**Background**

A small machine builder supplies composites workshops that wind pipes, pressure vessels and tapered tubes from resin-wet glass fibre. These customers need a horizontal filament winder with one spindle and six controlled axes. It turns a mandrel and lays fibre on it from two spools.

**Goals**

- Carry mandrels of up to 340 kg and 600 mm diameter, on 45 mm shafts 2.3 to 3.9 m long.
- Turn them with 280 Nm, and at up to 130 rpm.
- Traverse at 1.3 m/s over a wound length of 3.2 m.
- Hold a fibre tension of up to 334 N at the payout point, with each roving controlled by itself.
- Move the payout point 500 mm across, and from spindle height to 800 mm above it. Turn it 40° either way to follow the fibre, and 160° either way about the fibre.
- Keep the resin warm, in a container that lifts out for cleaning.
- Let a crane load mandrels from straight above. One person adjusts the machine to a new shaft length with a push of at most 150 N.

**Constraints**

- Six machines a year; parts and shop work below €150,000 each.
- Floor space 10 × 5 m, height 2.8 m, measured with every axis at its worst place.
- Total mass below 6.5 t. No section brought in may be longer than 3.7 m.
- Spindle 950 to 1,200 mm above a floor that is up to 10 mm out of level.
- Supply 400 V three-phase, 32 A, at most 15 kW.
- Spools are 200 mm across and 280 mm long, on 76 mm cores.
- The operator's monitor, disk unit and keypad fit a 19 inch panel.
- The air carries fibre dust, and resin drips.
- Emergency stops to ISO 13850, within reach at the operator's place and along the whole traverse. No axis may fall when power fails.

The designer's answer:

**Keeping the space above the mandrel free**

The crane decides the layout. A gantry over the mandrel would carry the payout head well, but it stands where the mandrel comes down. I put a tower on a bed of its own beside the mandrel, and let an arm reach across. The spindle is 1,080 mm high, 2,070 mm from the bed's centre line.

The spools could stand on the floor. Then the free fibre would change length by metres on each pass, while a sprung dancer takes back only about 350 mm. So spools, dancers and resin bath ride on the arm, and only small head movements disturb the path. The price is mass: I estimate 270 kg on the lift and 890 kg on the carriage.

**Six drives against one fibre**

*Spindle.* A 5 kW servo at 3,000 rpm gives 15.9 Nm. A 5:1 gearbox and a 28 to 112 tooth belt make 20:1, so 318 Nm, or about 280 Nm after losses, at 150 rpm. A gearbox in line would block the spindle's tail, where I want a ring encoder and a disc brake. The belt also lets the motor sit low.

Half the mandrel, 1,670 N, hangs on a driver about 520 mm ahead of the front bearing. With the bearings 360 mm apart, the front one carries 1.67 × 880/360 = 4.1 kN. Two 30216 taper rollers, rated at some 150 kN, take that easily and can be preloaded. The driver is 470 mm long because the carriage can't bring the eye closer to the headstock. At the drive's 700 Nm peak, two dowels on a 64 mm circle carry 11 kN each.

*Carriage.* A 40 mm ball screw 5.5 m long starts to whip near 230 rpm, so 1.3 m/s would need a lead of some 340 mm. A rack has no such limit. A 3 kW servo (9.55 Nm), a 9:1 gearbox and a pinion of 47.7 mm pitch radius push with 1.8 kN, about 1.6 kN after losses. The drive is set to 1.52 m/s. Towards each end a cam holds it to 0.8 m/s, so that it can stop before the buffers.

*Lift.* The load is 270 kg, or 2.6 kN. A 1.5 kW servo through a 2:1 belt and a screw of 10 mm lead gives about 5 kN at 250 mm/s. The 16 Nm brake sits on the screw itself and holds 16 × 2π/0.01 = 10 kN, so a power failure doesn't drop the arm. Once closed, the brake holds it even without the belt. If the belt tears while the brake is open, the arm falls, and the motor's own encoder doesn't notice. So a second encoder, on the screw itself, must close the brake at once. How it is mounted has to be worked out, and how far the arm drops first has to be tested.

*Cross-feed.* A 0.75 kW servo on a 10 mm lead gives 1.3 kN against 334 N of fibre. It moves level, so it has no brake. The arm is a 120 × 150 × 8 box tube, milled to 117 wide. Fully out, the eye is 1 m beyond the front guide blocks. A fibre leaving at 45° pulls sideways with 236 N and bends the tube about 0.08 mm, counting the length between the blocks.

*Head.* The payout rollers stand 124 mm from the yaw axis. At 45° the fibre asks 334 × 0.124 × 0.71 = 29 Nm of a drive rated at 40. A pull square across would ask 41 Nm, which it can give only for a short time. Roll needs 334 × 0.027 = 9 Nm at the roller's end, and has 20. The fibre runs through a hollow tube and between two waisted rollers, so the band lies on a roller whichever way it leaves.

**From spool to eye**

Each spool has a 12 Nm particle brake, and the angle of its dancer tells the controller the pull. At a full spool's 100 mm radius that is 120 N, so 240 N for both. Friction on the bath's bars has to raise this to 334 N.

The resin lies in a pan that lifts out of a heated water jacket. The bars hang from the lid and come out with it. The last bar leaves a 0.3 mm gap that meters the resin. A folded tray roofs rails and screw against drips.

**Long and straight, from short pieces**

Castings would damp better, but only six machines a year would pay for the patterns. I weld S235 hollow section and laser-cut plate, relieve the stress, then machine only the seats of guides and bearings. On the bed, 25 mm bars end at 19.5 mm, with a shoulder that each rail or rack is pushed against.

The 6 m bed is two modules of 2.4 m and one of 1.2 m, joined by screwed and dowelled plates. Rail joints lie at least 320 mm from the splices. Two rack joints fall on them, so the tooth pitch there must be set with a gauge. The side beams, 150 × 200 × 8, span 1,075 mm between supports; the most heavily loaded guide block, about 3 kN, bends one by 0.01 mm.

The tailstock moves only when the shaft length changes, so bought rails would be wasted on it. It slides on two ground flat bars on iron shoes lined with PTFE: 218 kg × 9.81 × 0.06 = 128 N. Four bolts clamp it. Its quill has 100 mm of stroke and frees a mandrel without moving the tailstock.

Stainless steel is kept mainly for what resin touches. The head's housing and yoke are milled aluminium, because carriage, lift, arm and yaw all carry them. Servos, gearboxes, ball screws, rails and bearings are bought.

**Cables, assembly, service**

Two closed cabinets stand beyond the bed's headstock end; a heat exchanger cools them without letting dust in. Headstock cables go through an overhead duct. The carriage's run under a floor ramp, along trays in the bed and through drag chains, with terminal boxes between, so a worn length can be changed alone.

The bed is levelled and spliced first. Then come rails, carriage, saddle, arm and head, then headstock and cabinets, and last the floor rail, mandrel and tailstock. The spindle's belt goes on before caliper and encoder, so a new belt means taking both off. Two hatches give access.

**What the targets get**

- Shafts: met, 2.07 to 4.35 m. Diameter: met; the yoke draws back to 622 mm from the axis, and a 600 mm mandrel needs 300.
- 340 kg: met by calculation. The highest stress I find from its weight is 32 MPa, in the quill's 40 mm journal; even S235 yields only at 235.
- Spindle: 150 rpm met; 280 Nm rests on assumed losses, to be tested.
- Traverse: open. 3.6 m lie between the slow zones, and going from 0.8 to 1.3 m/s at the drive's peak force takes about 0.15 m at each end, which leaves 3.3 m. But the winding must start at least 0.65 m from the shaft's driven end, so on a 3.9 m shaft 3.2 m of it end 0.05 m from the tip. The buyer must say where windings lie; if nearer the driven end, the bed must move towards the headstock.
- Fibre tension of 334 N: to be tested, since it depends on friction in the bath. At 130 rpm on a 600 mm mandrel it is missed: each brake sheds 120 N × 4.1 m/s = 490 W, more than its fan's 400, so larger brakes must be fitted. Control of each roving by itself: met.
- Payout movement: met, with 554 mm across, 897 mm up, ±45° and ±180°.
- Resin container: met, the pan lifts out once the lid is off. Its warmth, from a 400 W heater with thermostat: to be tested. Crane access: met from straight above; the shaft then slides 55 mm into its driver.
- Push of 150 N: 128 N calculated, to be tested.
- Space: met without the fence, 9.06 × 4.53 × 2.48 m; with it, still open. The carriage motor overhangs the bed's end at full travel.
- Mass: 5.1 t estimated, to be weighed. Longest section: met, the floor rail at 3.3 m.
- Spindle height: met, 1,080 to 1,092 mm. Floor: the jack screws lift 12 mm, so met for bed, headstock and floor rail; the cabinets need packing.
- Supply: missed at peak load. Motors, bath heater and 24 V units add up to 11.6 kW before losses, but the spindle's 700 Nm at 150 rpm takes 11 kW instead of 5. The controller must cap the drives' total; losses and line current have to be worked out. The 19 inch panel fits the pendant, and the chucks take 200 × 280 mm spools on 76 mm cores.
- Stops: missed. Buttons on pendant and tailstock and a rope along each bed wall act on a two-channel relay. Conformity is to be tested; beside the middle of a long mandrel, on the side away from the bed, no stop is within reach. A third rope switch must be added there, and its rope and the one on the bed's outer side must hang within reach from outside the fence; where they run has to be worked out together with it.
- No axis falling when power fails: met, by the lift's spring brake.
- Drips: to be tested. Dust: missed; the headstock's fan draws in unfiltered shop air. It must blow in through a filter mat instead, since its suction also reaches the cabinets through the duct; whether the motor then stays cool enough has to be tested.
- Cost: open, to be worked out against €150,000 before release. Welded stock sections, the plain tailstock ways and pieces used in several places serve it.

I accept the first of two weak spots. The eye works only 17 mm below the spindle's axis, because the saddle comes down onto the tower's deck. Its gap over the bed's inner wall closes to 45 mm, and the arm's tail box comes within 760 − 40 − 700 = 20 mm of the outer one, which spares no finger. So a fence with a locked gate must keep everyone out while any axis can move, with the pendant worked from outside; the fence's place within the 10 × 5 m has to be worked out.

The model that follows has none of the six changes yet. Fence, third rope, screw encoder, filter, larger fibre brakes and the cap on the drives' power all hold up its release.

design.py (build123d, millimetres) builds the pieces and their assembly, and ends with product, the parts list, where each made piece names the folder of its shop programs. Its other words: bodies: what moves as one, the first standing still; joins: how the copies of a body hold; joints: a tree, each at 0 in the pose drawn; stops: copies that meet at the end of a range; couples: gears, screws, belts and cables; springs: their two ends; cables: drawn only; order: each copy with the way it comes from, and how far; show: about six seconds of the product at work; stands: false if it is held, hung or bolted down; mounted: what a wall, door or bench holds; carries: the load of its use; yearly: how many are made in a year; spec: the ratings, loads, sizes and flows of such a product; drives: what moves each axis; tools: tool points with their payload; tolerances: datums, sizes and fits that matter, by piece. Part 1 of 7:

FILE: design.py
"""Six-axis CNC filament winder: headstock and tailstock turn a mandrel, a tower on its own bed lays the fibre."""
import math
from functools import cache

from build123d import *


# x runs from the mandrel to the bed, y along the mandrel to the headstock; the spindle's axis is x = 0.
SPINDLE_Z = 1080
UP, DOWN, RIGHT, LEFT, BACK, FRONT = (0, 0, 1), (0, 0, -1), (1, 0, 0), (-1, 0, 0), (0, 1, 0), (0, -1, 0)
SIDES = (-1, 1)
LOW = (Align.CENTER, Align.CENTER, Align.MIN)
HIGH = (Align.CENTER, Align.CENTER, Align.MAX)
STANDING = (Align.CENTER, Align.MIN)

PITCH = {3: 0.5, 4: 0.7, 5: 0.8, 6: 1, 8: 1.25, 10: 1.5, 12: 1.75, 16: 2, 20: 2.5}  # ISO 261
CLEAR = {3: 3.4, 4: 4.5, 5: 5.5, 6: 6.6, 8: 9, 10: 11, 12: 13.5, 16: 17.5, 20: 22}  # ISO 273
SINK = {6: 11, 8: 15, 10: 18, 12: 20}  # counterbores, DIN 974
CAP_HEAD = {3: (5.5, 2.5), 4: (7, 3), 5: (8.5, 4), 6: (10, 5), 8: (13, 6), 10: (16, 8), 12: (18, 10), 16: (24, 14)}  # head, key
BUTTON_HEAD = {4: (7.6, 2.2, 2.5), 5: (9.5, 2.75, 3), 6: (10.5, 3.3, 4)}  # head, height, key
HEXAGON = {6: (10, 4, 5.2), 10: (16, 6.4, 8.4), 12: (18, 7.5, 10.8), 20: (30, 12.5, 18)}  # flats, bolt head, nut
WASHER = (24, 13, 2.5)  # ISO 7089 M12, over each slot that sets a drive
LEAD_IN = 0.5  # chamfer at each fit
EDGE_BREAK = 0.3  # taken off the cut edges that a hand meets before they are painted, and left out of the solids; small pieces are tumbled
BALL_TIGHT, TIGHT, SEAT_TIGHT = 0.012, 0.02, 0.04  # interference of a small ball bearing (k5, N7), of a keyed hub or taper roller cone, and of a large bearing
MILLED_OFF, GROUND_OFF, SHOULDER = 5, 0.5, 4  # milled, then ground off a guide's seat once its weldment is stress-relieved; the datum shoulder that stays
SHIM = 0.5  # on top of each runner block
# Screws are class 8.8 or better, tightened to torque, with medium threadlocker on all that moves.

AT, BODIES, STANDARD, JOINS = {}, {"frame": []}, {}, []


class Sizes:
    def __init__(self, **sizes):
        self.__dict__.update(sizes)


def fit(name, body, places):
    """Sets copies of a piece on a body, and gives their names."""
    first = len(AT.setdefault(name, []))
    AT[name] += places
    names = [f"{name}-{k + 1}" for k in range(first, len(AT[name]))]
    BODIES.setdefault(body, []).extend(names)
    return names


def fasten(name, size, body, places):
    STANDARD[name] = size
    return fit(name, body, places)


def every(*names):
    return [f"{name}-{k + 1}" for name in names for k in range(len(AT[name]))]


def join(kind, these, those):
    """Joins copies in turn; the shorter list is shared out evenly over the longer."""
    count = max(len(these), len(those))
    JOINS.extend([these[k * len(these) // count], those[k * len(those) // count], kind] for k in range(count))


def weld(these, *others):  # MAG fillet welds; TIG on sheet, stainless steel and aluminium
    for those in others:
        join("weld", these, those)


def facing(x, y, z, way, x_dir=None):
    return Location(Plane((x, y, z), x_dir=x_dir, z_dir=way))


def across(x, y, z):
    """For a plate that stands across the machine, or a bar that runs toward the front."""
    return facing(x, y, z, FRONT, RIGHT)


def along(x, y, z):
    """For a plate that stands along the machine, or a bar that runs to the right."""
    return facing(x, y, z, RIGHT, BACK)


def over(places, points, z):
    """The places of screws whose heads bear at height z of each piece."""
    return [place * Pos(u, v, z) for place in places for u, v in points]


def under(places, points, z=0):
    return [place * Pos(u, v, z) * Rot(180, 0, 0) for place in places for u, v in points]


def grid(width, height, u=0, v=0):
    return [(u + a * width / 2, v + b * height / 2) for a in SIDES for b in SIDES]


def ring(circle, count, first=0, u=0, v=0):
    turns = [math.radians(first + 360 * k / count) for k in range(count)]
    return [(u + circle / 2 * math.cos(turn), v + circle / 2 * math.sin(turn)) for turn in turns]


def row(length, pitch):
    """Evenly spaced places along a bar, half a pitch from its ends."""
    return [pitch * (k + 0.5) for k in range(round(length / pitch))]


def mirrored(points):
    """A whole outline from its right half."""
    return [*points, *[(-u, v) for u, v in reversed(points)]]


def box_section(width, height, wall):
    """Rectangular hollow section, EN 10219."""
    with BuildSketch() as section:
        RectangleRounded(width, height, 2 * wall)
        RectangleRounded(width - 2 * wall, height - 2 * wall, wall, mode=Mode.SUBTRACT)
    return section.sketch


def folded(corners, thickness, radius):
    """The section of a bent sheet from its outer corners, which run anticlockwise; radius is the inner one."""
    outer = [Vector(corner) for corner in corners]
    inward = [Vector(a.Y - b.Y, b.X - a.X).normalized() for a, b in zip(outer, outer[1:])]
    inner = [p + (m + n) * (thickness / (1 + m.dot(n))) for p, m, n in zip(outer, inward[:1] + inward, inward + inward[-1:])]
    with BuildSketch() as section:
        with BuildLine():
            FilletPolyline(*outer, radius=radius + thickness)
            FilletPolyline(*inner, radius=radius)
            Line(outer[0], inner[0])
            Line(outer[-1], inner[-1])
        make_face()
    return section.sketch


def half_section(outside, bore=(), edge=LEAD_IN):
    """Half the section of a round piece. Outside and bore are steps (diameter, from z, to z), rising; the corners that stand out are chamfered."""
    points = [(d / 2, z) for d, low, high in outside for z in (low, high)]
    inner = [(d / 2, z) for d, low, high in bore for z in (low, high)] or [(0, outside[0][1]), (0, outside[-1][2])]
    points += inner[::-1]
    outline = []
    for before, point, after in zip(points[-1:] + points, points, points[1:] + points[:1]):
        a, b = Vector(before) - Vector(point), Vector(after) - Vector(point)
        if edge and point[0] and b.cross(a).Z > 0 and min(a.length, b.length) > 2 * edge:
            outline += [Vector(point) + a.normalized() * edge, Vector(point) + b.normalized() * edge]
        else:
            outline.append(Vector(point))
    with BuildSketch(Plane.XZ) as section:
        Polygon(*outline, align=None)
    return section.sketch


# ---------------------------------------------------------------- Standard parts and bought units

@cache
def make_standard(size):
    """An ISO screw, nut, washer or dowel by its designation."""
    kind, numbers = size.split()
    d, length = (int(n) for n in (numbers.lstrip("M") + "x0").split("x")[:2])
    with BuildPart() as part:
        if kind == "ISO2338":
            revolve(half_section([(d, 0, length)], edge=d / 10))
        elif kind == "ISO7089":
            add(make_ring(*WASHER))
        elif kind in ("ISO4032", "ISO4035"):
            flats, _, height = HEXAGON[d]
            with BuildSketch():
                RegularPolygon(flats / 2, 6, major_radius=False)
                Circle(d / 2, mode=Mode.SUBTRACT)
            extrude(amount=height if kind == "ISO4032" else d / 2)
        else:
            top, key = 0, d / 2
            Cylinder(d / 2, length, align=HIGH)
            if kind == "ISO4762":
                (head, key), top = CAP_HEAD[d], d
                Cylinder(head / 2, top, align=LOW)
            elif kind == "ISO7380":
                head, top, key = BUTTON_HEAD[d]
                Cone(head / 2, 0.7 * key, top, align=LOW)
            if kind == "ISO4017":
                with BuildSketch():
                    RegularPolygon(HEXAGON[d][0] / 2, 6, major_radius=False)
                extrude(amount=HEXAGON[d][1])
            else:
                with BuildSketch(Plane.XY.offset(top)):
                    RegularPolygon(key / 2, 6, major_radius=False)
                extrude(amount=-0.4 * d, mode=Mode.SUBTRACT)
    return part.part


# Profile rails and blocks to ISO 12090
RAIL_35 = Sizes(w=34, h=29, waist=25, pitch=80, screw=8, head=14, sink=12, top=55, gap=7.5, block_w=70, block_l=112, holes=50, deep=12)
RAIL_30 = Sizes(w=28, h=26, waist=20.5, pitch=80, screw=8, head=14, sink=12, top=45, gap=6, block_w=60, block_l=97, holes=40, deep=12)
RAIL_25 = Sizes(w=23, h=22, waist=16.5, pitch=60, screw=6, head=11, sink=9, top=40, gap=5.5, block_w=48, block_l=84, holes=35, deep=10)
RAIL_PLAY = 0.1


def rail_section(rail, play=0):
    side, neck, h = rail.w / 2 + play, rail.waist / 2 + play, rail.h
    with BuildSketch(Plane.YZ) as section:
        Polygon(*mirrored([(side, 0), (side, 0.45 * h), (neck, 0.58 * h), (neck, 0.68 * h), (side, 0.8 * h), (side, h + play)]), align=None)
    return section.sketch


def rail_holes(rail, length):
    return [(u, 0) for u in row(length, rail.pitch)]


@cache
def make_rail(rail, length):
    with BuildPart() as part:
        extrude(rail_section(rail), amount=length, dir=RIGHT)
        with Locations(*[(u, v, rail.h) for u, v in rail_holes(rail, length)]):
            CounterBoreHole(CLEAR[rail.screw] / 2, rail.head / 2, rail.sink)
    return part.part


@cache
def make_block(rail):
    with BuildPart() as block:
        with Locations((0, 0, rail.gap)):
            Box(0.72 * rail.block_l, rail.block_w, rail.top - rail.gap, align=LOW)
        chamfer(block.edges().filter_by(Axis.X).group_by(Axis.Z)[-1], 1)
        with Locations((0, 0, rail.gap)):
            Box(rail.block_l, rail.block_w - 2, rail.top - rail.gap - 2, align=LOW)  # end caps with scrapers
        extrude(rail_section(rail, RAIL_PLAY), amount=rail.block_l, both=True, mode=Mode.SUBTRACT)
        with Locations(*[(u, v, rail.top) for u, v in grid(rail.holes, rail.holes)]):
            Hole(rail.screw / 2, rail.deep)
    return block.part


def shim(rail):
    """Each is picked at assembly, 0.1 to 1 thick, until the four blocks run free on their weldment."""
    with BuildPart() as part:
        Box(rail.holes + 20, rail.block_w, SHIM, align=LOW)
        with GridLocations(rail.holes, rail.holes, 2, 2):
            Hole(CLEAR[rail.screw] / 2)
    return part.part


@cache
def make_bed_shim():
    return shim(RAIL_35)


@cache
def make_lift_shim():
    return shim(RAIL_30)


@cache
def make_arm_shim():
    return shim(RAIL_25)


def fit_blocks(name, rail, body, places):
    fit(f"{name} block", body, places)
    fit(f"{name} shim", body, over(places, [(0, 0)], rail.top))


# Servo motors with IEC flanges, each with an absolute encoder and one hybrid socket
SPINDLE_MOTOR = Sizes(flange=190, lip=15, body=180, length=380, pilot=180, circle=215, screw=12, shaft=32, reach=58, socket=23, key=10)
CARRIAGE_MOTOR = Sizes(flange=180, lip=15, body=165, length=275, pilot=130, circle=200, screw=10, shaft=28, reach=80, socket=23, key=8)
LIFT_MOTOR = Sizes(flange=130, lip=12, body=126, length=260, pilot=110, circle=145, screw=8, shaft=22, reach=58, socket=23, key=6)
CROSS_MOTOR = Sizes(flange=80, lip=8, body=76, length=150, pilot=70, circle=90, screw=6, shaft=19, reach=35, socket=17, key=6)
ROLL_MOTOR = Sizes(flange=60, lip=6, body=58, length=105, pilot=50, circle=70, screw=5, shaft=14, reach=25, socket=17, key=5)
YAW_MOTOR = Sizes(flange=60, lip=6, body=58, length=85, pilot=50, circle=70, screw=5, shaft=14, reach=25, socket=17, key=5)
PILOT_H, PILOT_PLAY, RUNNING = 3, 0.04, 0.2  # spigots are h7 in H7 bores
SOCKET_L, PLUG_L = 12, 30


def motor_holes(motor):
    return ring(motor.circle, 4, 45)


def socket_place(motor):
    """The foot of a motor's socket, in the motor's coordinates."""
    return facing(motor.body / 2 + 2, 0, -0.8 * motor.length, RIGHT)


def rotor_steps(motor, play=0):
    """Encoder disc, brake hub and magnet drum on the shaft."""
    shaft, length = motor.shaft + 2 * play, motor.length
    ends = [-0.94 * length - play, -0.9 * length + play, -0.78 * length - play, -0.72 * length + play, -0.62 * length - play, -0.2 * length + play, motor.reach]
    widths = [0.4 * motor.body + 2 * play, shaft, 0.6 * motor.body + 2 * play, shaft, 0.5 * motor.body + 2 * play, shaft]
    return list(zip(widths, ends, ends[1:]))


def key_section(shaft, key, play=0):
    """A DIN 6885 key that stands out of its shaft toward +x."""
    with BuildSketch() as section:
        Rectangle(shaft / 2 + 0.4 * key + play, key, align=(Align.MIN, Align.CENTER))
    return section.sketch


def make_motor_case(motor):
    with BuildPart() as case:
        revolve(half_section([(motor.body - 6, -motor.length, -0.95 * motor.length), (motor.body, -0.95 * motor.length, 0), (motor.pilot - PILOT_PLAY, 0, PILOT_H)], edge=0))
        with BuildSketch():
            Rectangle(motor.flange, motor.flange)
            Circle(motor.circle / 2 + 1.3 * motor.screw, mode=Mode.INTERSECT)
            with Locations(*motor_holes(motor)):
                Circle(CLEAR[motor.screw] / 2, mode=Mode.SUBTRACT)
        extrude(amount=-motor.lip)
        with Locations(socket_place(motor)):
            Box(motor.socket + 6, motor.socket + 6, 10, align=HIGH)
            Cylinder(motor.socket / 2, SOCKET_L, align=LOW)
        revolve(half_section(rotor_steps(motor, RUNNING), edge=0), mode=Mode.SUBTRACT)
    return case.part


def make_motor_rotor(motor):
    with BuildPart() as rotor:
        revolve(half_section(rotor_steps(motor)))
        extrude(key_section(motor.shaft, motor.key).moved(Pos(0, 0, motor.reach - 3)), amount=-motor.reach / 2)
    return rotor.part


@cache
def make_plug(socket):
    with BuildPart() as plug:
        revolve(half_section([(socket + 5, 0, 16), (socket, 16, PLUG_L)], [(socket, 0, SOCKET_L + 1), (0, SOCKET_L + 1, PLUG_L)]))
    return plug.part


MOTORS = {}


def fit_motor(name, motor, place, body, rotor_body, screw, turn=0):
    """A motor with its screws and its plug; turn points the plug."""
    MOTORS[name] = motor
    fit(f"{name} rotor", rotor_body, [place])
    fit(f"{name} motor", body, [place := place * Rot(0, 0, turn)])
    fasten(f"{name} motor screw", screw, body, under([place], motor_holes(motor), -motor.lip))
    fit(f"{name} plug", body, [place * socket_place(motor)])


# Planetary gearboxes: the output face is z = 0, the motor sits at -length
SPINDLE_GEAR = Sizes(motor=SPINDLE_MOTOR, body=160, length=200, lip=25, pilot=100, circle=135, screw=12, shaft=40, reach=100, key=12, ratio=5)
ROLL_GEAR = Sizes(motor=ROLL_MOTOR, body=60, length=56, lip=12, pilot=40, circle=52, screw=5, shaft=14, reach=46, key=5, ratio=20)
SLEEVE_WALL, SUN_L = 7, 10


def shaft_room(motor):
    with BuildPart() as room:
        Cylinder(motor.shaft / 2, motor.reach + 1, align=LOW)
        extrude(key_section(motor.shaft, motor.key, RUNNING), amount=motor.reach + 1)
    return room.part


def make_gear_input(motor, wall=SLEEVE_WALL):
    """The sun wheel with its keyed sleeve, in the motor's coordinates."""
    with BuildPart() as sleeve:
        revolve(half_section([(motor.shaft + 2 * wall, PILOT_H + 2, motor.reach + 3), (motor.shaft, motor.reach + 3, motor.reach + 3 + SUN_L)]))
        add(shaft_room(motor), mode=Mode.SUBTRACT)
    return sleeve.part


def sun_room(gear):
    """The pocket for the sun wheel in a planet carrier."""
    with BuildPart() as room:
        with Locations((0, 0, -gear.length)):
            Cylinder(gear.motor.shaft / 2 + RUNNING, gear.motor.reach + 4 + SUN_L, align=LOW)
    return room.part


def input_room(motor, wall=SLEEVE_WALL):
    """What a gearbox leaves free for the motor's spigot, shaft and screws."""
    with BuildPart() as room:
        Cylinder(motor.pilot / 2, PILOT_H + 1, align=LOW)
        Cylinder(motor.shaft / 2 + wall + RUNNING, motor.reach + 4, align=LOW)
        with Locations(*motor_holes(motor)):
            Cylinder(motor.screw / 2, 2.2 * motor.screw, align=LOW)
    return room.part


def carrier_steps(gear, play=0):
    start = gear.motor.reach + 4 - gear.length
    return [(0.6 * gear.body + 2 * play, start - play, start / 2 + play), (gear.shaft + 2 * play, start / 2 + play, gear.reach)]


def make_gear_case(gear):
    motor = gear.motor
    with BuildPart() as case:
        revolve(half_section([(gear.body, -gear.length, 0), (gear.pilot - PILOT_PLAY, 0, PILOT_H)], edge=0))
        with BuildSketch(Plane.XY.offset(-gear.length)):
            RectangleRounded(motor.flange + 2, motor.flange + 2, 2)
        extrude(amount=gear.lip)
        add(input_room(motor).moved(Pos(0, 0, -gear.length)), mode=Mode.SUBTRACT)
        revolve(half_section(carrier_steps(gear, RUNNING), edge=0), mode=Mode.SUBTRACT)
        with Locations(*ring(gear.circle, 4, 45)):
            Hole(gear.screw / 2, 2 * gear.screw)
    return case.part


def make_gear_output(gear):
    with BuildPart() as output:
        revolve(half_section(carrier_steps(gear)))
        add(sun_room(gear), mode=Mode.SUBTRACT)
        extrude(key_section(gear.shaft, gear.key).moved(Pos(0, 0, gear.reach - 2)), amount=-0.45 * gear.reach)
    return output.part


# Round-tooth belt stages, ISO 13050: the small pulley is at the origin, the large one on +x
SPINDLE_BELT = Sizes(pitch=8, width=50, teeth=250, small=28, large=112, land=0.7, depth=3.2, back=1.6)
LIFT_BELT = Sizes(pitch=5, width=25, teeth=180, small=30, large=60, land=0.6, depth=2, back=1.2)
ROLL_BELT = Sizes(pitch=5, width=25, teeth=95, small=24, large=60, land=0.6, depth=2, back=1.2)
PULLEY_RIM = 2.5  # beside the belt, with the flange


def belt_path(belt):
    """Pitch radii, centre distance, slant and length of the straight runs."""
    small, large = (teeth * belt.pitch / (2 * math.pi) for teeth in (belt.small, belt.large))
    free = belt.pitch * (belt.teeth - (belt.small + belt.large) / 2)
    centres = (free + math.sqrt(free ** 2 - 8 * (large - small) ** 2)) / 4
    slant = math.asin((large - small) / centres)
    return Sizes(small=small, large=large, centres=centres, slant=slant, run=centres * math.cos(slant))


def belt_point(belt, s, out):
    """The point s along the belt, clockwise from the top of the small pulley, and out from its pitch line."""
    path = belt_path(belt)
    top, wrap = math.pi / 2 + path.slant, path.large * (math.pi + 2 * path.slant)
    if s < path.run:
        centre, radius, turn, on = 0, path.small, top, s
    elif s < 2 * path.run + wrap:
        centre, radius, turn, on = path.centres, path.large, top - min(s - path.run, wrap) / path.large, max(s - path.run - wrap, 0)
    else:
        centre, radius, turn, on = 0, path.small, -top - (s - 2 * path.run - wrap) / path.small, 0
    return centre + (radius + out) * math.cos(turn) + on * math.sin(turn), (radius + out) * math.sin(turn) - on * math.cos(turn)


def make_belt(belt):
    path = belt_path(belt)
    tooth = [(-0.3, 0), (-0.16, belt.depth), (0.16, belt.depth), (0.3, 0)]
    with BuildPart() as part:
        with BuildSketch():
            with BuildLine():
                wrap = path.large * (math.pi + 2 * path.slant)
                a, b, c, d = (belt_point(belt, s, belt.back) for s in (0, path.run, path.run + wrap, 2 * path.run + wrap))
                Line(a, b)
                ThreePointArc(b, (path.centres + path.large + belt.back, 0), c)
                Line(c, d)
                ThreePointArc(d, (-path.small - belt.back, 0), a)
            make_face()
            Polygon(*[belt_point(belt, (k + 0.5 + u) * belt.pitch, -belt.land - v) for k in range(belt.teeth) for u, v in tooth], align=None, mode=Mode.SUBTRACT)
        extrude(amount=belt.width / 2, both=True)
    return part.part


def make_pulley(belt, large, bore, key, hub=None, flanged=True):
    """A pulley, centred on its belt; hub is (diameter, from z, to z). The belt slides on over the pulley that has no flanges."""
    path, width = belt_path(belt), belt.width / 2 + PULLEY_RIM
    radius, teeth = (path.large, belt.large) if large else (path.small, belt.small)
    first = math.degrees(math.pi / 2 + path.slant + (belt.pitch / 2 + path.run * large) / radius)
    tip, groove = radius - belt.land - 0.05, [(-0.35, 0), (-0.19, belt.depth + 0.2), (0.19, belt.depth + 0.2), (0.35, 0)]
    with BuildPart() as pulley:
        with BuildSketch():
            Polygon(*[ring(2 * (tip - v), 1, first + 360 * (k + u) / teeth)[0] for k in range(teeth) for u, v in groove], align=None)
        extrude(amount=width - 1.5 * flanged, both=True)
        if flanged:
            with Locations((0, 0, width - 0.75), (0, 0, 0.75 - width)):
                Cylinder(radius + belt.back + 1, 1.5)
        if hub:
            revolve(half_section([hub]))
        Hole((bore - TIGHT * bool(key)) / 2)
        if key:
            extrude(key_section(bore, key, RUNNING), amount=4 * belt.width, both=True, mode=Mode.SUBTRACT)
    return pulley.part


# Taper roller bearings, ISO 355: the cup's back is z = 0
TAPER_30216 = Sizes(bore=80, outer=140, width=28.25, cone=26, cup=22, race=(116.5, 129))
TAPER_30208 = Sizes(bore=40, outer=80, width=19.75, cone=18, cup=16, race=(64.5, 72.5))


@cache
def make_cup(bearing):
    with BuildPart() as cup:
        revolve(half_section([(bearing.outer, 0, bearing.cup)], edge=1))
        Cone(bearing.race[0] / 2, bearing.race[1] / 2, bearing.cup, align=LOW, mode=Mode.SUBTRACT)
    return cup.part


@cache
def make_cone(bearing):
    front, rib = bearing.width - bearing.cone, (bearing.bore + bearing.race[0]) / 4 + 2
    race = [bearing.race[0] / 2 - 0.04 + z * (bearing.race[1] - bearing.race[0]) / 2 / bearing.cup for z in (front + 1, bearing.cup)]
    with BuildPart() as cone:
        with BuildSketch(Plane.XZ):
            Polygon((bearing.bore / 2, front), (rib - 3, front), (rib - 3, front + 1), (race[0], front + 1), (race[1], bearing.cup),
                    (rib, bearing.cup + 1), (rib, bearing.width), (bearing.bore / 2, bearing.width), align=None)
        revolve()
    return cone.part


@cache
def make_ring(outer, bore, width):
    """A bearing ring, seal or sleeve of plain section."""
    with BuildPart() as part:
        revolve(half_section([(outer, 0, width)], [(bore, 0, width)], edge=0.3))
    return part.part


@cache
def make_lock_nut(thread, outer, width):  # DIN 981
    with BuildPart() as nut:
        revolve(half_section([((outer + thread) / 2, 0, 1.5), (outer, 1.5, width)], [(thread, 0, width)]))
        with PolarLocations(outer / 2, 4):
            Box(0.06 * outer, 0.1 * outer, 3 * width, mode=Mode.SUBTRACT)
    return nut.part


# Ball screws, DIN 69051: the shoulder at the fixed bearing is z = 0 and the thread runs toward -z
LIFT_SCREW = Sizes(d=32, lead=10, nut=50, nut_l=90, flange=80, lip=12, flats=62, circle=65, screw=8, journal=25, seat=50, lock=(38, 16, 1.5), end=19, end_l=40, key=6)
CROSS_SCREW = Sizes(d=25, lead=10, nut=40, nut_l=85, flange=62, lip=12, flats=48, circle=51, screw=6, journal=20, seat=52, lock=(32, 14, 1), end=15, end_l=30, key=5)
NUT_ANGLES = (0, 45, 135, 180, 225, 315)
# Flanged support units FK25, FF25, FK20 and FF20: the flange seats on z = 0, its spigot points to -z
LIFT_FIXED = Sizes(bore=25, pilot=63, deep=30, flange=80, lip=27, circle=80, screw=8, rings=(-30, 20))
LIFT_FLOATING = Sizes(bore=25, pilot=63, deep=10, flange=80, lip=14, circle=80, screw=8, rings=(-8, 7))
CROSS_FIXED = Sizes(bore=20, pilot=57, deep=30, flange=68, lip=22, circle=70, screw=6, rings=(-30, 22))
CROSS_FLOATING = Sizes(bore=20, pilot=57, deep=9, flange=68, lip=11, circle=70, screw=6, rings=(-8, 6))


def nut_holes(screw):
    return [ring(screw.circle, 1, angle)[0] for angle in NUT_ANGLES]


def make_ball_screw(screw, thread, tail):
    """tail: the length of the floating journal beyond the thread."""
    journal = screw.seat + screw.lock[1] + 2
    with BuildPart() as part:
        revolve(half_section([(screw.journal, -thread - tail, -thread), (screw.d, -thread, 0), (screw.journal, 0, journal), (screw.end, journal, journal + screw.end_l)]))
        extrude(key_section(screw.end, screw.key).moved(Pos(0, 0, journal + 4)), amount=screw.end_l - 8)
    return part.part


def make_ball_nut(screw):
    """The flange seats on z = 0 and the body points to -z."""
    with BuildPart() as nut:
        with BuildSketch():
            Circle(screw.flange / 2)
            Rectangle(screw.flange, screw.flats, mode=Mode.INTERSECT)
            with Locations(*nut_holes(screw)):
                Circle(CLEAR[screw.screw] / 2, mode=Mode.SUBTRACT)
        extrude(amount=screw.lip)
        Cylinder((screw.nut - PILOT_PLAY) / 2, screw.nut_l - screw.lip, align=HIGH)
        Hole(screw.d / 2)
    return nut.part


def support_holes(unit):
    return ring(unit.circle, 4, 45)


def support_rings(unit, play=0):
    low, high = unit.rings
    collar, balls = unit.bore + 9 + 2 * play, unit.bore + 17 + 2 * play
    return [(collar, low, low + 4 - play), (balls, low + 4 - play, high - 4 + play), (collar, high - 4 + play, high)]


def make_support(unit):
    with BuildPart() as housing:
        with BuildSketch():
            RectangleRounded(unit.flange, unit.flange, 6)
            with Locations(*support_holes(unit)):
                Circle(CLEAR[unit.screw] / 2, mode=Mode.SUBTRACT)
        extrude(amount=unit.lip)
        Cylinder((unit.pilot - PILOT_PLAY) / 2, unit.deep, align=HIGH)
        Hole(unit.bore / 2 + 4.5 + RUNNING)
        with Locations((0, 0, unit.rings[1] - 1)):
            Cylinder(unit.bore / 2 + 10, unit.lip, align=LOW, mode=Mode.SUBTRACT)  # room for the lock nut
        revolve(half_section(support_rings(unit, RUNNING), edge=0), mode=Mode.SUBTRACT)
    return housing.part


def make_support_rings(unit):
    with BuildPart() as rings:
        revolve(half_section(support_rings(unit), [(unit.bore - BALL_TIGHT, *unit.rings)]))
    return rings.part


BUFFER_D, BUFFER_H, BUFFER_STUD, BUFFER_STUD_L = 40, 30, 8, 15
BED_BUFFER = (80, 80, 12)  # across, long, stud: a pair takes the carriage's 1 kJ at full speed
SENSOR_D, SENSOR_L, SENSOR_PITCH, SENSOR_GAP, SENSOR_PROUD = 12, 50, 1, 2, 8  # IEC 60947-5-2


@cache
def make_buffer(d=BUFFER_D, height=BUFFER_H, stud=BUFFER_STUD):
    with BuildPart() as buffer:
        Cylinder(d / 2, height, align=LOW)
        fillet(buffer.edges().sort_by(Axis.Z)[-1], d / 20)
        Cylinder(stud / 2, BUFFER_STUD_L, align=HIGH)
    return buffer.part


@cache
def make_limit_switch():
    """It senses at z = 0, and its lead leaves at -z."""
    with BuildPart() as switch:
        revolve(half_section([(SENSOR_D, -SENSOR_L, 0)]))
    return switch.part


def fit_switches(body, faces, name="Limit switch", proud=SENSOR_PROUD):
    """Switches that look out of the given faces, each set by its thread and locked by a nut. They stay behind a fully pressed buffer."""
    return fit(name, body, over(faces, [(0, 0)], proud)), fasten("Switch nut", f"ISO4035 M{SENSOR_D}x{SENSOR_PITCH}", body, faces)


# Earthing points, cable glands and grease fittings
EARTH_STUD, EARTH_FLANGE, EARTH_LUG = (6, 16), (25, 4), Sizes(ring=12, hole=6.4, t=1, neck=13, reach=26.5, sleeve=6.7, axis=2.8)  # the lug to DIN 46237
GLAND = Sizes(d=20, pitch=1.5, thread=9, flats=25, hexagon=6.5, height=27, bore=13, nut=(26, 6))  # EN 62444
FITTING = Sizes(d=6, thread=7, flats=12, hexagon=4, height=19, bore=3)
EDGE_GUARD, BOW_HANDLE = (1.5, 8), (10, 120, 35)  # wall and grip; bar, span and height


@cache
def make_earth_stud():
    with BuildPart() as stud:
        revolve(half_section([(EARTH_FLANGE[0], 0, EARTH_FLANGE[1]), (EARTH_STUD[0], EARTH_FLANGE[1], EARTH_STUD[1])], edge=0.3))
    return stud.part


@cache
def make_earth_lug():
    lug = EARTH_LUG
    with BuildPart() as terminal:
        Cylinder(lug.ring / 2, lug.t, align=LOW)
        Box(lug.neck + 2, lug.sleeve - 2, lug.t, align=(Align.MIN, Align.CENTER, Align.MIN))
        Hole(lug.hole / 2)
        with Locations(along(lug.neck, 0, lug.axis)):
            Cylinder(lug.sleeve / 2, lug.reach - lug.neck, align=LOW)
    return terminal.part


def fit_earth(piece, body, place):
    """A welded stud on bare metal with its ring terminal and nut; the lead leaves along the place's x."""
    stud = fit("Earth stud", body, [place])
    weld(stud, piece)
    lug = fit("Earth lug", body, [place * Pos(0, 0, EARTH_FLANGE[1])])
    return [stud, lug, fasten("Earth nut", f"ISO4032 M{EARTH_STUD[0]}", body, [place * Pos(0, 0, EARTH_FLANGE[1] + EARTH_LUG.t)])]


@cache
def make_fitting(unit):
    """A gland or a hose fitting: its hexagon stands on z = 0 and its thread points to -z."""
    with BuildPart() as fitting:
        revolve(half_section([(unit.d, -unit.thread, 0), (unit.flats - 1, 0, unit.height)]))
        with BuildSketch():
            RegularPolygon(unit.flats / 2, 6, major_radius=False)
        extrude(amount=unit.hexagon)
        Hole(unit.bore / 2)
    return fitting.part


@cache
def make_edge_guard(length, width, sheet):
    """A rubber channel pressed round the edge of a cable opening."""
    wall, grip = EDGE_GUARD
    with BuildPart() as guard:
        for more, low, high, mode in (2 * grip, -wall, 0, Mode.ADD), (0, 0, sheet, Mode.ADD), (2 * grip, sheet, sheet + wall, Mode.ADD), (-2 * wall, -wall, sheet + wall, Mode.SUBTRACT):
            with BuildSketch(Plane.XY.offset(low)):
                SlotOverall(length + more, width + more) if length > width else Circle((width + more) / 2)
            extrude(amount=high - low, mode=mode)
    return guard.part


@cache
def make_bow_handle():
    d, span, height = BOW_HANDLE
    with BuildPart() as handle:
        with BuildLine(Plane.XZ):
            FilletPolyline((-span / 2, 0), (-span / 2, height), (span / 2, height), (span / 2, 0), radius=1.5 * d)
        with BuildSketch():
            with Locations((-span / 2, 0)):
                Circle(d / 2)
        sweep()
    return handle.part


@cache
def make_gland_nut():
    with BuildPart() as nut:
        with BuildSketch():
            RegularPolygon(GLAND.nut[0] / 2, 6, major_radius=False)
            Circle(GLAND.d / 2, mode=Mode.SUBTRACT)
        extrude(amount=GLAND.nut[1])
    return nut.part


# ---------------------------------------------------------------- Bed: three welded modules, spliced

BED_X, BED_HALF, BED_TOP, BED_END = 2070, 880, 700, 265
MODULE, SHORT_MODULE = 2400, 1200  # the near end
MODULES = [(BED_END, MODULE), (BED_END - MODULE, MODULE), (BED_END - 2 * MODULE, SHORT_MODULE)]
BED_L = 2 * MODULE + SHORT_MODULE
FOOT, FOOT_OUT, FOOT_IN, FOOT_MITRE = (160, 80, 5), 140, 125, 55
FOOT_L = 2 * (BED_HALF + FOOT_OUT)
FOOT_PAD, FOOT_BOLT, FOOT_BOLTS_APART = (70, 130, 15), 62, 64
JACK, JACK_L, ANCHOR_D = 20, 50, 16  # each foot is levelled by a jack screw; the floor anchor beside it is set on site
WALL_T, CAP_STRIP = 10, (40, 10)
WALL_H = BED_TOP - CAP_STRIP[1] - FOOT[1]
PORT, PORT_Z = (140, 80), 70
SPLICE, SPLICE_Z, SPLICE_SCREWS, SPLICE_DOWEL, SPLICE_SCREW, SPLICE_PIN = (270, 190, 10), 20, [(112, 170), (65, 45)], (22, 170), 10, 12
BED_RAIL_HALF, BEAM_Z, BED_RAIL_L, BED_RAIL_FREE, BED_RAILS = 785, 300, 1840, 240, 3
SIDE_BEAM, RAIL_PAD, RACK_BEAM, RACK_PAD, PAD_BAR = (150, 200, 8), 60, (80, 120, 6), 40, 25
PAD_T = PAD_BAR - MILLED_OFF - GROUND_OFF
BED_RAIL_Z = BEAM_Z + SIDE_BEAM[1] + PAD_T
RIB_T, RIB_H, BULKHEAD_TOP, BULKHEAD_FOOT = 10, BEAM_Z - FOOT[1], 520, 640
TRAY, TRAY_X, TRAY_T, TRAY_R = (935, 215, 1198), 1850, 2, 2.5
END_T, END_H, HORN_W, END_BUFFER, END_PORT = 15, 345, 165, (BED_RAIL_HALF, 512), (-20, 60, 90)
PINION_X, PINION_TEETH, RACK_PITCH, BACKLASH, PRESSURE_ANGLE = 1720, 30, 10, 0.2, 20
RACK, RACK_L, RACK_HOLE_PITCH, RACK_HOLE_IN, RACK_SINK = 29, 1200, 150, 10, 9
GEAR_MODULE = RACK_PITCH / math.pi
RACK_BACK = PINION_X - GEAR_MODULE * (PINION_TEETH / 2 - 1) - RACK
RACK_X, RACK_Z = RACK_BACK + RACK_HOLE_IN, BEAM_Z + RACK_BEAM[1] + PAD_T
PULL_SWITCH, PULL_Y, PULL_Z, PULL_HOLES = (90, 170, 50), 165, 600, [(0, -65), (0, 65)]
ROPE_Z, ROPE_OFF, ROPE_EYES = 640, 36, (-2750, -5620)  # a stop rope along each wall, at the height of a hand
# Over a slow cam the drive is held to 0.8 m/s. At peak force the carriage needs 235 to slow down so far, and 95 to stop from there
SLOW_CAM_X = -41  # from the rear rail; it begins 330 before the limit switch trips


@cache
def make_foot_beam():
    slant = math.radians(FOOT_MITRE)
    with BuildPart() as beam:
        extrude(box_section(*FOOT), amount=FOOT_L)
        split(bisect_by=Plane((0, -FOOT[1] / 2, 0), z_dir=(0, -math.sin(slant), math.cos(slant))))
        split(bisect_by=Plane((0, -FOOT[1] / 2, FOOT_L), z_dir=(0, -math.sin(slant), -math.cos(slant))))
        with Locations(*[facing(s * FOOT_BOLTS_APART / 2, -FOOT[1] / 2, z, FRONT) for s in SIDES for z in (FOOT_BOLT, FOOT_L - FOOT_BOLT)]):
            Hole(CLEAR[JACK] / 2, FOOT[2] + 1)
    return beam.part


def jack_pad(size, apart):
    with BuildPart() as pad:
        Box(*size, align=LOW)
        with Locations((0, apart / 2)):
            Hole(JACK / 2)
        with Locations((0, -apart / 2)):
            Hole(CLEAR[ANCHOR_D] / 2)
    return pad.part


@cache
def make_foot_pad():
    return jack_pad(FOOT_PAD, FOOT_BOLTS_APART)


def both_ends(length, points):
    return [(u, v) for inset, v in points for u in (inset, length - inset)]


@cache
def make_bed_wall(length=MODULE):
    with BuildPart() as wall:
        with BuildSketch():
            Rectangle(length, WALL_H, align=Align.MIN)
            if length == MODULE:
                with Locations((length / 2, PORT_Z)):
                    RectangleRounded(*PORT, 6, mode=Mode.SUBTRACT)
        extrude(amount=WALL_T)
        if length == MODULE:
            with Locations((MODULE + PULL_Y - BED_END, PULL_Z - FOOT[1])), Locations(*PULL_HOLES):
                Hole(3)
        with Locations(*both_ends(length, SPLICE_SCREWS)):
            Hole(SPLICE_SCREW / 2)
        with Locations(*both_ends(length, [SPLICE_DOWEL])):
            Hole(SPLICE_PIN / 2)
    return wall.part


def make_short_bed_wall():
    return make_bed_wall(SHORT_MODULE)


@cache
def make_cap_strip(length=MODULE):
    with BuildPart() as strip:
        Box(*CAP_STRIP, length, align=LOW)
    return strip.part


def make_short_cap_strip():
    return make_cap_strip(SHORT_MODULE)


@cache
def make_side_beam(length=MODULE):
    with BuildPart() as beam:
        extrude(box_section(*SIDE_BEAM), amount=length)
    return beam.part


def make_short_side_beam():
    return make_side_beam(SHORT_MODULE)


@cache
def make_rack_beam(length=MODULE):
    with BuildPart() as beam:
        extrude(box_section(*RACK_BEAM), amount=length)
    return beam.part


def make_short_rack_beam():
    return make_rack_beam(SHORT_MODULE)


def seat_bar(width, thickness, length, holes, datum=None):
    """A flat bar with M8 holes along it; it lies on y = 0 and its seat looks toward +y. datum: the x of the shoulder that a rail or rack is pushed against."""
    with BuildPart() as bar:
        Box(width, thickness, length, align=(Align.CENTER, Align.MIN, Align.MIN))
        if datum:
            with Locations((-width / 2, thickness)):
                Box(width / 2 + datum, SHOULDER, length, align=Align.MIN)
        with Locations(*[facing(0, thickness, z, BACK) for z in holes]):
            Hole(4, thickness)
    return bar.part


@cache
def make_rail_pad(length=MODULE):
    return seat_bar(RAIL_PAD, PAD_T, length, row(length, RAIL_35.pitch), -RAIL_35.w / 2)


def make_short_rail_pad():
    return make_rail_pad(SHORT_MODULE)


@cache
def make_rack_pad(length=MODULE):
    return seat_bar(RACK_PAD, PAD_T, length, row(length, RACK_HOLE_PITCH), -RACK_HOLE_IN)


def make_short_rack_pad():
    return make_rack_pad(SHORT_MODULE)


@cache
def make_bed_bulkhead():
    with BuildPart() as bulkhead:
        with BuildSketch():
            Polygon((0, 0), (BULKHEAD_FOOT, 0), (BULKHEAD_FOOT, 30), (BULKHEAD_TOP, RIB_H), (0, RIB_H), align=None)
            with Locations((BULKHEAD_TOP / 2 + 20, RIB_H / 2)):
                SlotOverall(240, 100, mode=Mode.SUBTRACT)
        extrude(amount=RIB_T)
    return bulkhead.part


@cache
def make_bed_rib():
    with BuildPart() as rib:
        Box(SIDE_BEAM[0], RIB_H, RIB_T, align=Align.MIN)
    return rib.part


@cache
def make_cable_tray():
    width, height, length = TRAY
    with BuildPart() as tray:
        extrude(folded([(0, height), (0, 0), (width, 0), (width, height)], TRAY_T, TRAY_R), amount=length)
    return tray.part


@cache
def make_bed_end():
    top = BED_TOP - FOOT[1]
    with BuildPart() as end:
        with BuildSketch():
            Polygon(*mirrored([(BED_HALF, 0), (BED_HALF, top), (BED_HALF - HORN_W, top), (BED_HALF - HORN_W, END_H)]), align=None)
            with Locations(END_PORT[:2]):
                SlotOverall(3 * END_PORT[2], END_PORT[2], mode=Mode.SUBTRACT)
        extrude(amount=END_T)
        with Locations(*[(s * END_BUFFER[0], END_BUFFER[1]) for s in SIDES]):
            Hole(BED_BUFFER[2] / 2)
    return end.part


SPLICE_HOLES = [(s * u, v - SPLICE_Z) for u, v in SPLICE_SCREWS for s in SIDES]
SPLICE_PINS = [(s * SPLICE_DOWEL[0], SPLICE_DOWEL[1] - SPLICE_Z) for s in SIDES]


@cache
def make_splice_plate():
    with BuildPart() as plate:
        with BuildSketch():
            RectangleRounded(*SPLICE[:2], 5, align=STANDING)
        extrude(amount=SPLICE[2])
        with Locations(*SPLICE_HOLES):
            Hole(CLEAR[SPLICE_SCREW] / 2)
        with Locations(*SPLICE_PINS):
            Hole(SPLICE_PIN / 2)
    return plate.part


RACK_HOLES = [(RACK_HOLE_IN, -y) for y in row(RACK_L, RACK_HOLE_PITCH)]


@cache
def make_rack():
    flank, root = math.tan(math.radians(PRESSURE_ANGLE)) * GEAR_MODULE, RACK - 2.25 * GEAR_MODULE
    tooth = [(root, -RACK_PITCH / 4 - 1.25 * flank), (RACK, flank - RACK_PITCH / 4), (RACK, RACK_PITCH / 4 - flank), (root, RACK_PITCH / 4 + 1.25 * flank)]
    with BuildPart() as rack:
        with BuildSketch():
            Polygon((0, 0), (0, -RACK_L), (root, -RACK_L), *[(u, y + v - RACK_L) for y in row(RACK_L, RACK_PITCH) for u, v in tooth], (root, 0), align=None)
        extrude(amount=RACK)
        with Locations(*[(u, v, RACK) for u, v in RACK_HOLES]):
            CounterBoreHole(CLEAR[8] / 2, RAIL_35.head / 2, RACK_SINK)
    return rack.part


@cache
def make_pull_switch():
    with BuildPart() as switch:
        Box(*PULL_SWITCH[:2], 8, align=LOW)
        Box(PULL_SWITCH[0], PULL_SWITCH[0] + 10, PULL_SWITCH[2], align=LOW)
        with Locations(*PULL_HOLES):
            Hole(CLEAR[6] / 2)
    return switch.part


@cache
def make_pull_eye():
    with BuildPart() as eye:
        revolve(half_section([(20, 0, ROPE_OFF - 12)]))
        with Locations((0, 0, ROPE_OFF)):
            Torus(14, 4, rotation=(0, 90, 0))
    return eye.part


def fit_jacks(places):
    """Jack screws that stand on the floor, each with its lock nut on the given face."""
    screws = [Pos(place.position.X, place.position.Y, JACK_L) for place in places]
    return fasten("Jack nut", f"ISO4032 M{JACK}", "frame", places), fasten("Jack screw", f"ISO4017 M{JACK}x{JACK_L}", "frame", screws)


def fit_module(far, length):
    """One welded module, stress-relieved before its pads are milled and ground; gives its copies in the order of welding."""
    short = "Short " if length == SHORT_MODULE else ""
    named = lambda name: (short + name).capitalize()
    stations = [far - FOOT_IN, *([] if short else [far - length / 2]), far - length + FOOT_IN]
    inner = BED_HALF - WALL_T
    feet = fit("Foot beam", "frame", [along(BED_X - FOOT_L / 2, y, FOOT[1] / 2) for y in stations])
    pads = fit("Foot pad", "frame", [Pos(BED_X + s * (FOOT_L / 2 - FOOT_BOLT), y, FOOT[2]) for y in stations for s in SIDES])
    bulkheads = fit("Bed bulkhead", "frame", [across(BED_X - inner, y + RIB_T / 2, FOOT[1]) for y in stations])
    ribs = fit("Bed rib", "frame", [across(BED_X + inner - SIDE_BEAM[0], y + RIB_T / 2, FOOT[1]) for y in stations])
    trays = fit("Cable tray", "frame", [across(TRAY_X, far - y + TRAY[2] / 2, FOOT[1]) for y in row(length, SHORT_MODULE)])
    beams = fit(named("side beam"), "frame", [across(BED_X + s * (inner - SIDE_BEAM[0] / 2), far, BEAM_Z + SIDE_BEAM[1] / 2) for s in SIDES])
    rack_beam = fit(named("rack beam"), "frame", [across(RACK_X, far, BEAM_Z + RACK_BEAM[1] / 2)])
    seats = fit(named("rail pad"), "frame", [across(BED_X + s * BED_RAIL_HALF, far, BED_RAIL_Z - PAD_T) for s in SIDES])
    rack_seat = fit(named("rack pad"), "frame", [across(RACK_X, far, RACK_Z - PAD_T)])
    walls = fit(named("bed wall"), "frame", [along(x, far - length, FOOT[1]) for x in (BED_X - BED_HALF, BED_X + inner)])
    caps = fit(named("cap strip"), "frame", [across(BED_X + s * (BED_HALF - CAP_STRIP[0] / 2), far, BED_TOP - CAP_STRIP[1] / 2) for s in SIDES])
    weld(feet, pads, bulkheads, ribs, walls[:1], walls[1:])
    weld(trays, feet[:len(trays)])
    weld(trays, feet[-len(trays):])
    weld(bulkheads, beams[:1], rack_beam)
    weld(ribs, beams[1:])
    weld(beams, seats, walls)
    weld(rack_beam, rack_seat)
    weld(caps, walls)
    return Sizes(layers=[feet, pads, bulkheads + ribs, trays, beams + rack_beam, seats + rack_seat, walls, caps], walls=walls, beams=beams)


BED = [fit_module(far, length) for far, length in MODULES]
BED_ENDS = fit("Bed end", "frame", [across(BED_X, y, FOOT[1]) for y in (BED_END + END_T, BED_END - BED_L)])
for end, module in zip(BED_ENDS, BED[::2]):
    weld([end], module.walls, module.beams)
BED_JACKS = fit_jacks(over(AT["Foot pad"], [(0, FOOT_BOLTS_APART / 2)], FOOT_PAD[2]))
fit("Splice plate", "frame", [facing(BED_X + s * BED_HALF, far, FOOT[1] + SPLICE_Z, (s, 0, 0), (0, s, 0)) for s in SIDES for far, _ in MODULES[1:]])
fasten("Splice screw", "ISO4762 M10x20", "frame", over(AT["Splice plate"], SPLICE_HOLES, SPLICE[2]))
join("press", BED_DOWELS := fasten("Splice dowel", "ISO2338 12x20", "frame", over(AT["Splice plate"], SPLICE_PINS, -WALL_T)), every("Splice plate"))
fit("Bed rail", "frame", [facing(BED_X + s * BED_RAIL_HALF, BED_END - BED_RAIL_FREE - k * BED_RAIL_L, BED_RAIL_Z, UP, FRONT) for k in range(BED_RAILS) for s in SIDES])
fasten("Bed rail screw", "ISO4762 M8x30", "frame", over(AT["Bed rail"], rail_holes(RAIL_35, BED_RAIL_L), RAIL_35.h - RAIL_35.sink))
fit("Rack", "frame", [Pos(RACK_BACK, BED_END - y + RACK_L / 2, RACK_Z) for y in row(BED_L, RACK_L)])
fasten("Rack screw", "ISO4762 M8x35", "frame", over(AT["Rack"], RACK_HOLES, RACK - RACK_SINK))
BED_BUFFERS = fit("Bed buffer", "frame", [facing(BED_X + s * END_BUFFER[0], y, FOOT[1] + END_BUFFER[1], way) for y, way in ((BED_END, FRONT), (BED_END - BED_L, BACK)) for s in SIDES])
BED_EARTH = fit_earth(BED_ENDS[:1], "frame", facing(BED_X + END_PORT[0], BED_END + END_T, 225, BACK, RIGHT))
fit("End edge guard", "frame", over(AT["Bed end"][:1], [END_PORT[:2]], 0))
on_wall = lambda y, z: [facing(BED_X + s * BED_HALF, y, z, (s, 0, 0), (0, s, 0)) for s in SIDES]
ROPE_GUIDES = [[], *[fit("Pull eye", "frame", on_wall(y, ROPE_Z)) for y in ROPE_EYES]]
for eyes, module in zip(ROPE_GUIDES[1:], BED[1:]):
    weld(eyes, module.walls)
fit("Pull switch", "frame", on_wall(PULL_Y, PULL_Z))
fasten("Pull switch screw", "ISO4762 M6x16", "frame", over(AT["Pull switch"], PULL_HOLES, 8))


# ---------------------------------------------------------------- Carriage and tower: one weldment under two covers

TOWER_Y = -1370
RUNNER, RUNNER_Z, BED_BLOCK_Y = (100, 1300, 25), BED_RAIL_Z + RAIL_35.top + SHIM, 330
RUNNER_SWITCHES = [(11, s * 630) for s in SIDES]  # they sense the ends of the rail, 130 before the buffers
SLOW_SWITCH, SLOW_PROUD = (SLOW_CAM_X + 3, 0), 15
STRIKER = (RUNNER[0], BED_BUFFER[0], 10)
FRAME_X, FRAME_Z, FRAME_HALF, FRAME_T, FRAME_L, FRAME_H = 1290, RUNNER_Z + RUNNER[2], 420, 20, 1580, 60
HANGER, HANGER_DROP, HANGER_WINDOW = (930, 1310), 305, (190, 195, 1095, -137)
DECK_X, DECK_W, DECK_T, REAR_DECK_X, REAR_DECK_W = 1330, 230, 20, 2600, 130
DECK_Z = FRAME_Z + FRAME_H
DECK_TOP = DECK_Z + DECK_T
SHELF, SHELF_Z, SHELF_GUSSET, GEAR_Y, MESH_TRAVEL = (410, 500, 15), 550, (400, 45, 10), -530, 6
ANGLE_GEAR = Sizes(motor=CARRIAGE_MOTOR, w=190, h=240, axis=145, nose=230, length=365, pilot=130, holes=150, screw=12, shaft=40, key=12, ratio=9)
MOTOR_RING, MOTOR_RING_T = 235, 25
PINION_WASHER, PINION_SCREW, PINION_TAP = (50, 17, 3), 16, 32  # ISO 7093
SADDLE_X, SADDLE_T, LIFT_RAIL_Y, LIFT_RAIL_Z, LIFT_RAIL_L = 1295, 15, 370, 685, 1520
COLUMN, COLUMN_PAD, COLUMN_BAR = (120, 100, 8), 50, 20
COLUMN_PAD_X, COLUMN_PAD_T = SADDLE_X + SADDLE_T + SHIM + RAIL_30.top, COLUMN_BAR - MILLED_OFF - GROUND_OFF
COLUMN_X = COLUMN_PAD_X + COLUMN_PAD_T
TOP_Z, TOP_T, TOP_BAR = 2305, 15, (20, 25, 1200)
COLUMN_L = TOP_Z - DECK_TOP
BRACE, BRACE_X, BRACE_LEAN = (60, 40, 3), 2690, 21
COVER_X, COVER_W, COVER_HALF, COVER_Z, COVER_H, COVER_T, COVER_R, OPENING_HALF = 1270, 850, 640, 610, 1865, 2, 28, 320
COVER_NOTCH = (280, 225)
COVER_RIB_Z, COVER_RIB_T, COVER_RIB_W = (1000, 1650), 12, 60
COVER_SIDE_SCREWS, COVER_FRONT_SCREWS, EDGE_TAP = (120, 460, 800), (100, 190), 14
LIFT_X, LIFT_Y, LIFT_MOTOR_TURN, LIFT_WINDOW = 1420, 215, 50, 170
LIFT_PLATE, LIFT_PLATE_SCREWS, LIFT_BELT_TRAVEL = (170, 230, 10), (120, 196), 20
LIFT_DOWN, LIFT_UP = 40, 920  # from buffer to buffer; the switches trip 23 earlier, so the eye works from 17 below the spindle's axis
BEARING_PLATE, BEARING_PLATE_SCREWS, NUT_WAY = (140, 10), ring(116, 4), 86  # the plate closes the hole by which the ball nut goes in
ARM, ARM_MILLED, CHEEK_PLATE = (120, 150, 8), 1, 15  # the arm's sides and the cheeks' inner faces are milled after welding
ARM_SIDE = ARM[0] / 2 - ARM_MILLED - GROUND_OFF
SADDLE_Z, CHEEK_HALF, CHEEK_T = 750, ARM_SIDE + RAIL_25.top + SHIM, 12
CHEEK_Y = CHEEK_HALF + CHEEK_T / 2
LIFT_BRAKE = Sizes(body=128, length=48, circle=112, screw=6, disc=(90, 8, 17), hub=(39, 2, 26), key=8)
DECK_STOP_X, DECK_SWITCH_X, TOP_SWITCH_Y = 1400, 1520, 330
CARRIAGE_BOX, CARRIAGE_BOX_HOLES = (360, 200, 110), grid(330, 140)
BOX_AT = (HANGER_WINDOW[2] + 25, HANGER_WINDOW[3])


@cache
def make_runner():
    with BuildPart() as runner:
        Box(*RUNNER, align=LOW)
        with Locations(*RUNNER_HOLES):
            Hole(CLEAR[8] / 2)
        with Locations(*RUNNER_SWITCHES, SLOW_SWITCH):
            Hole(SENSOR_D / 2)
    return runner.part


@cache
def make_striker():
    with BuildPart() as striker:
        with BuildSketch():
            RectangleRounded(*STRIKER[:2], 10)
        extrude(amount=STRIKER[2])
    return striker.part


RUNNER_HOLES = [point for s in SIDES for point in grid(RAIL_35.holes, RAIL_35.holes, 0, s * BED_BLOCK_Y)]

FRAME_BOX_HOLES = [(BOX_AT[0] + u, BOX_AT[1] + v) for u, v in CARRIAGE_BOX_HOLES]


@cache
def make_carriage_frame():
    left, right = HANGER
    with BuildPart() as frame:
        with BuildSketch():
            Polygon((0, 0), (70, 0), (110, -100), (left, -100), (left, -HANGER_DROP), (right, -HANGER_DROP), (right, -25), (FRAME_L - 110, -25),
                    (FRAME_L - 90, 0), (FRAME_L, 0), (FRAME_L, 45), (FRAME_L - 130, 45), (FRAME_L - 145, FRAME_H), (0, FRAME_H), align=None)
            with Locations(HANGER_WINDOW[2:]):
                RectangleRounded(*HANGER_WINDOW[:2], 20, mode=Mode.SUBTRACT)
        extrude(amount=FRAME_T)
        with Locations(*FRAME_BOX_HOLES):
            Hole(3)
    return frame.part


LIFT_ON_DECK = (LIFT_X - DECK_X, LIFT_Y)
DECK_STOPS = [(DECK_STOP_X - DECK_X, s * CHEEK_Y) for s in SIDES]
DECK_SWITCH = (DECK_SWITCH_X - DECK_X, -CHEEK_Y)


def make_tower_deck():
    with BuildPart() as deck:
        Box(DECK_W, 2 * FRAME_HALF, DECK_T, align=(Align.MIN, Align.CENTER, Align.MIN))
        with Locations(LIFT_ON_DECK):
            Hole(LIFT_FLOATING.pilot / 2)
            with Locations(*support_holes(LIFT_FLOATING)):
                Hole(LIFT_FLOATING.screw / 2)
            with Locations(*ring(LIFT_BRAKE.circle, 3)):
                Hole(LIFT_BRAKE.screw / 2)
        with Locations(*DECK_STOPS):
            Hole(BUFFER_STUD / 2)
        with Locations(DECK_SWITCH):
            Hole(SENSOR_D / 2)
    return deck.part


def make_rear_deck():
    with BuildPart() as deck:
        Box(REAR_DECK_W, 2 * FRAME_HALF, DECK_T, align=(Align.MIN, Align.CENTER, Align.MIN))
    return deck.part


def make_drive_shelf():
    """The gearbox slides in its slots to set the pinion's backlash."""
    with BuildPart() as shelf:
        with BuildSketch():
            with Locations((0, -FRAME_HALF - GEAR_Y)):
                Rectangle(*SHELF[:2], align=(Align.CENTER, Align.MAX))
            SlotCenterToCenter(MESH_TRAVEL, ANGLE_GEAR.pilot + 1, mode=Mode.SUBTRACT)
            with GridLocations(ANGLE_GEAR.holes, ANGLE_GEAR.holes, 2, 2):
                SlotCenterToCenter(MESH_TRAVEL, CLEAR[ANGLE_GEAR.screw], mode=Mode.SUBTRACT)
        extrude(amount=SHELF[2])
    return shelf.part


@cache
def make_shelf_gusset():
    length, height, thickness = SHELF_GUSSET
    with BuildPart() as gusset:
        with BuildSketch():
            Polygon((0, 0), (-length, 0), (-length, -12), (0, -height), align=None)
        extrude(amount=thickness)
    return gusset.part


@cache
def make_column():
    with BuildPart() as column:
        extrude(box_section(*COLUMN), amount=COLUMN_L)
    return column.part


@cache
def make_column_pad():
    return seat_bar(COLUMN_PAD, COLUMN_PAD_T, LIFT_RAIL_Z - DECK_TOP + LIFT_RAIL_L, [LIFT_RAIL_Z - DECK_TOP + z for z in row(LIFT_RAIL_L, RAIL_30.pitch)], -RAIL_30.w / 2)


def cover_screws(z, side):
    """Where a cover's screws go at height z, about the cover's outer corner; side is the way to the tower's middle."""
    return [facing(u, 0, z, (0, -side, 0)) for u in COVER_SIDE_SCREWS] + [facing(0, side * v, z, LEFT) for v in COVER_FRONT_SCREWS]


LIFT_PLACE = Pos(LIFT_X - COVER_X, LIFT_Y) * Rot(0, 0, LIFT_MOTOR_TURN)
LIFT_MOTOR_PLACE = LIFT_PLACE * Pos(belt_path(LIFT_BELT).centres, 0)
TOP_STOPS = [(SADDLE_X + SADDLE_T / 2 - COVER_X, s * LIFT_RAIL_Y) for s in SIDES]
TOP_SWITCH = (TOP_STOPS[0][0], TOP_SWITCH_Y)
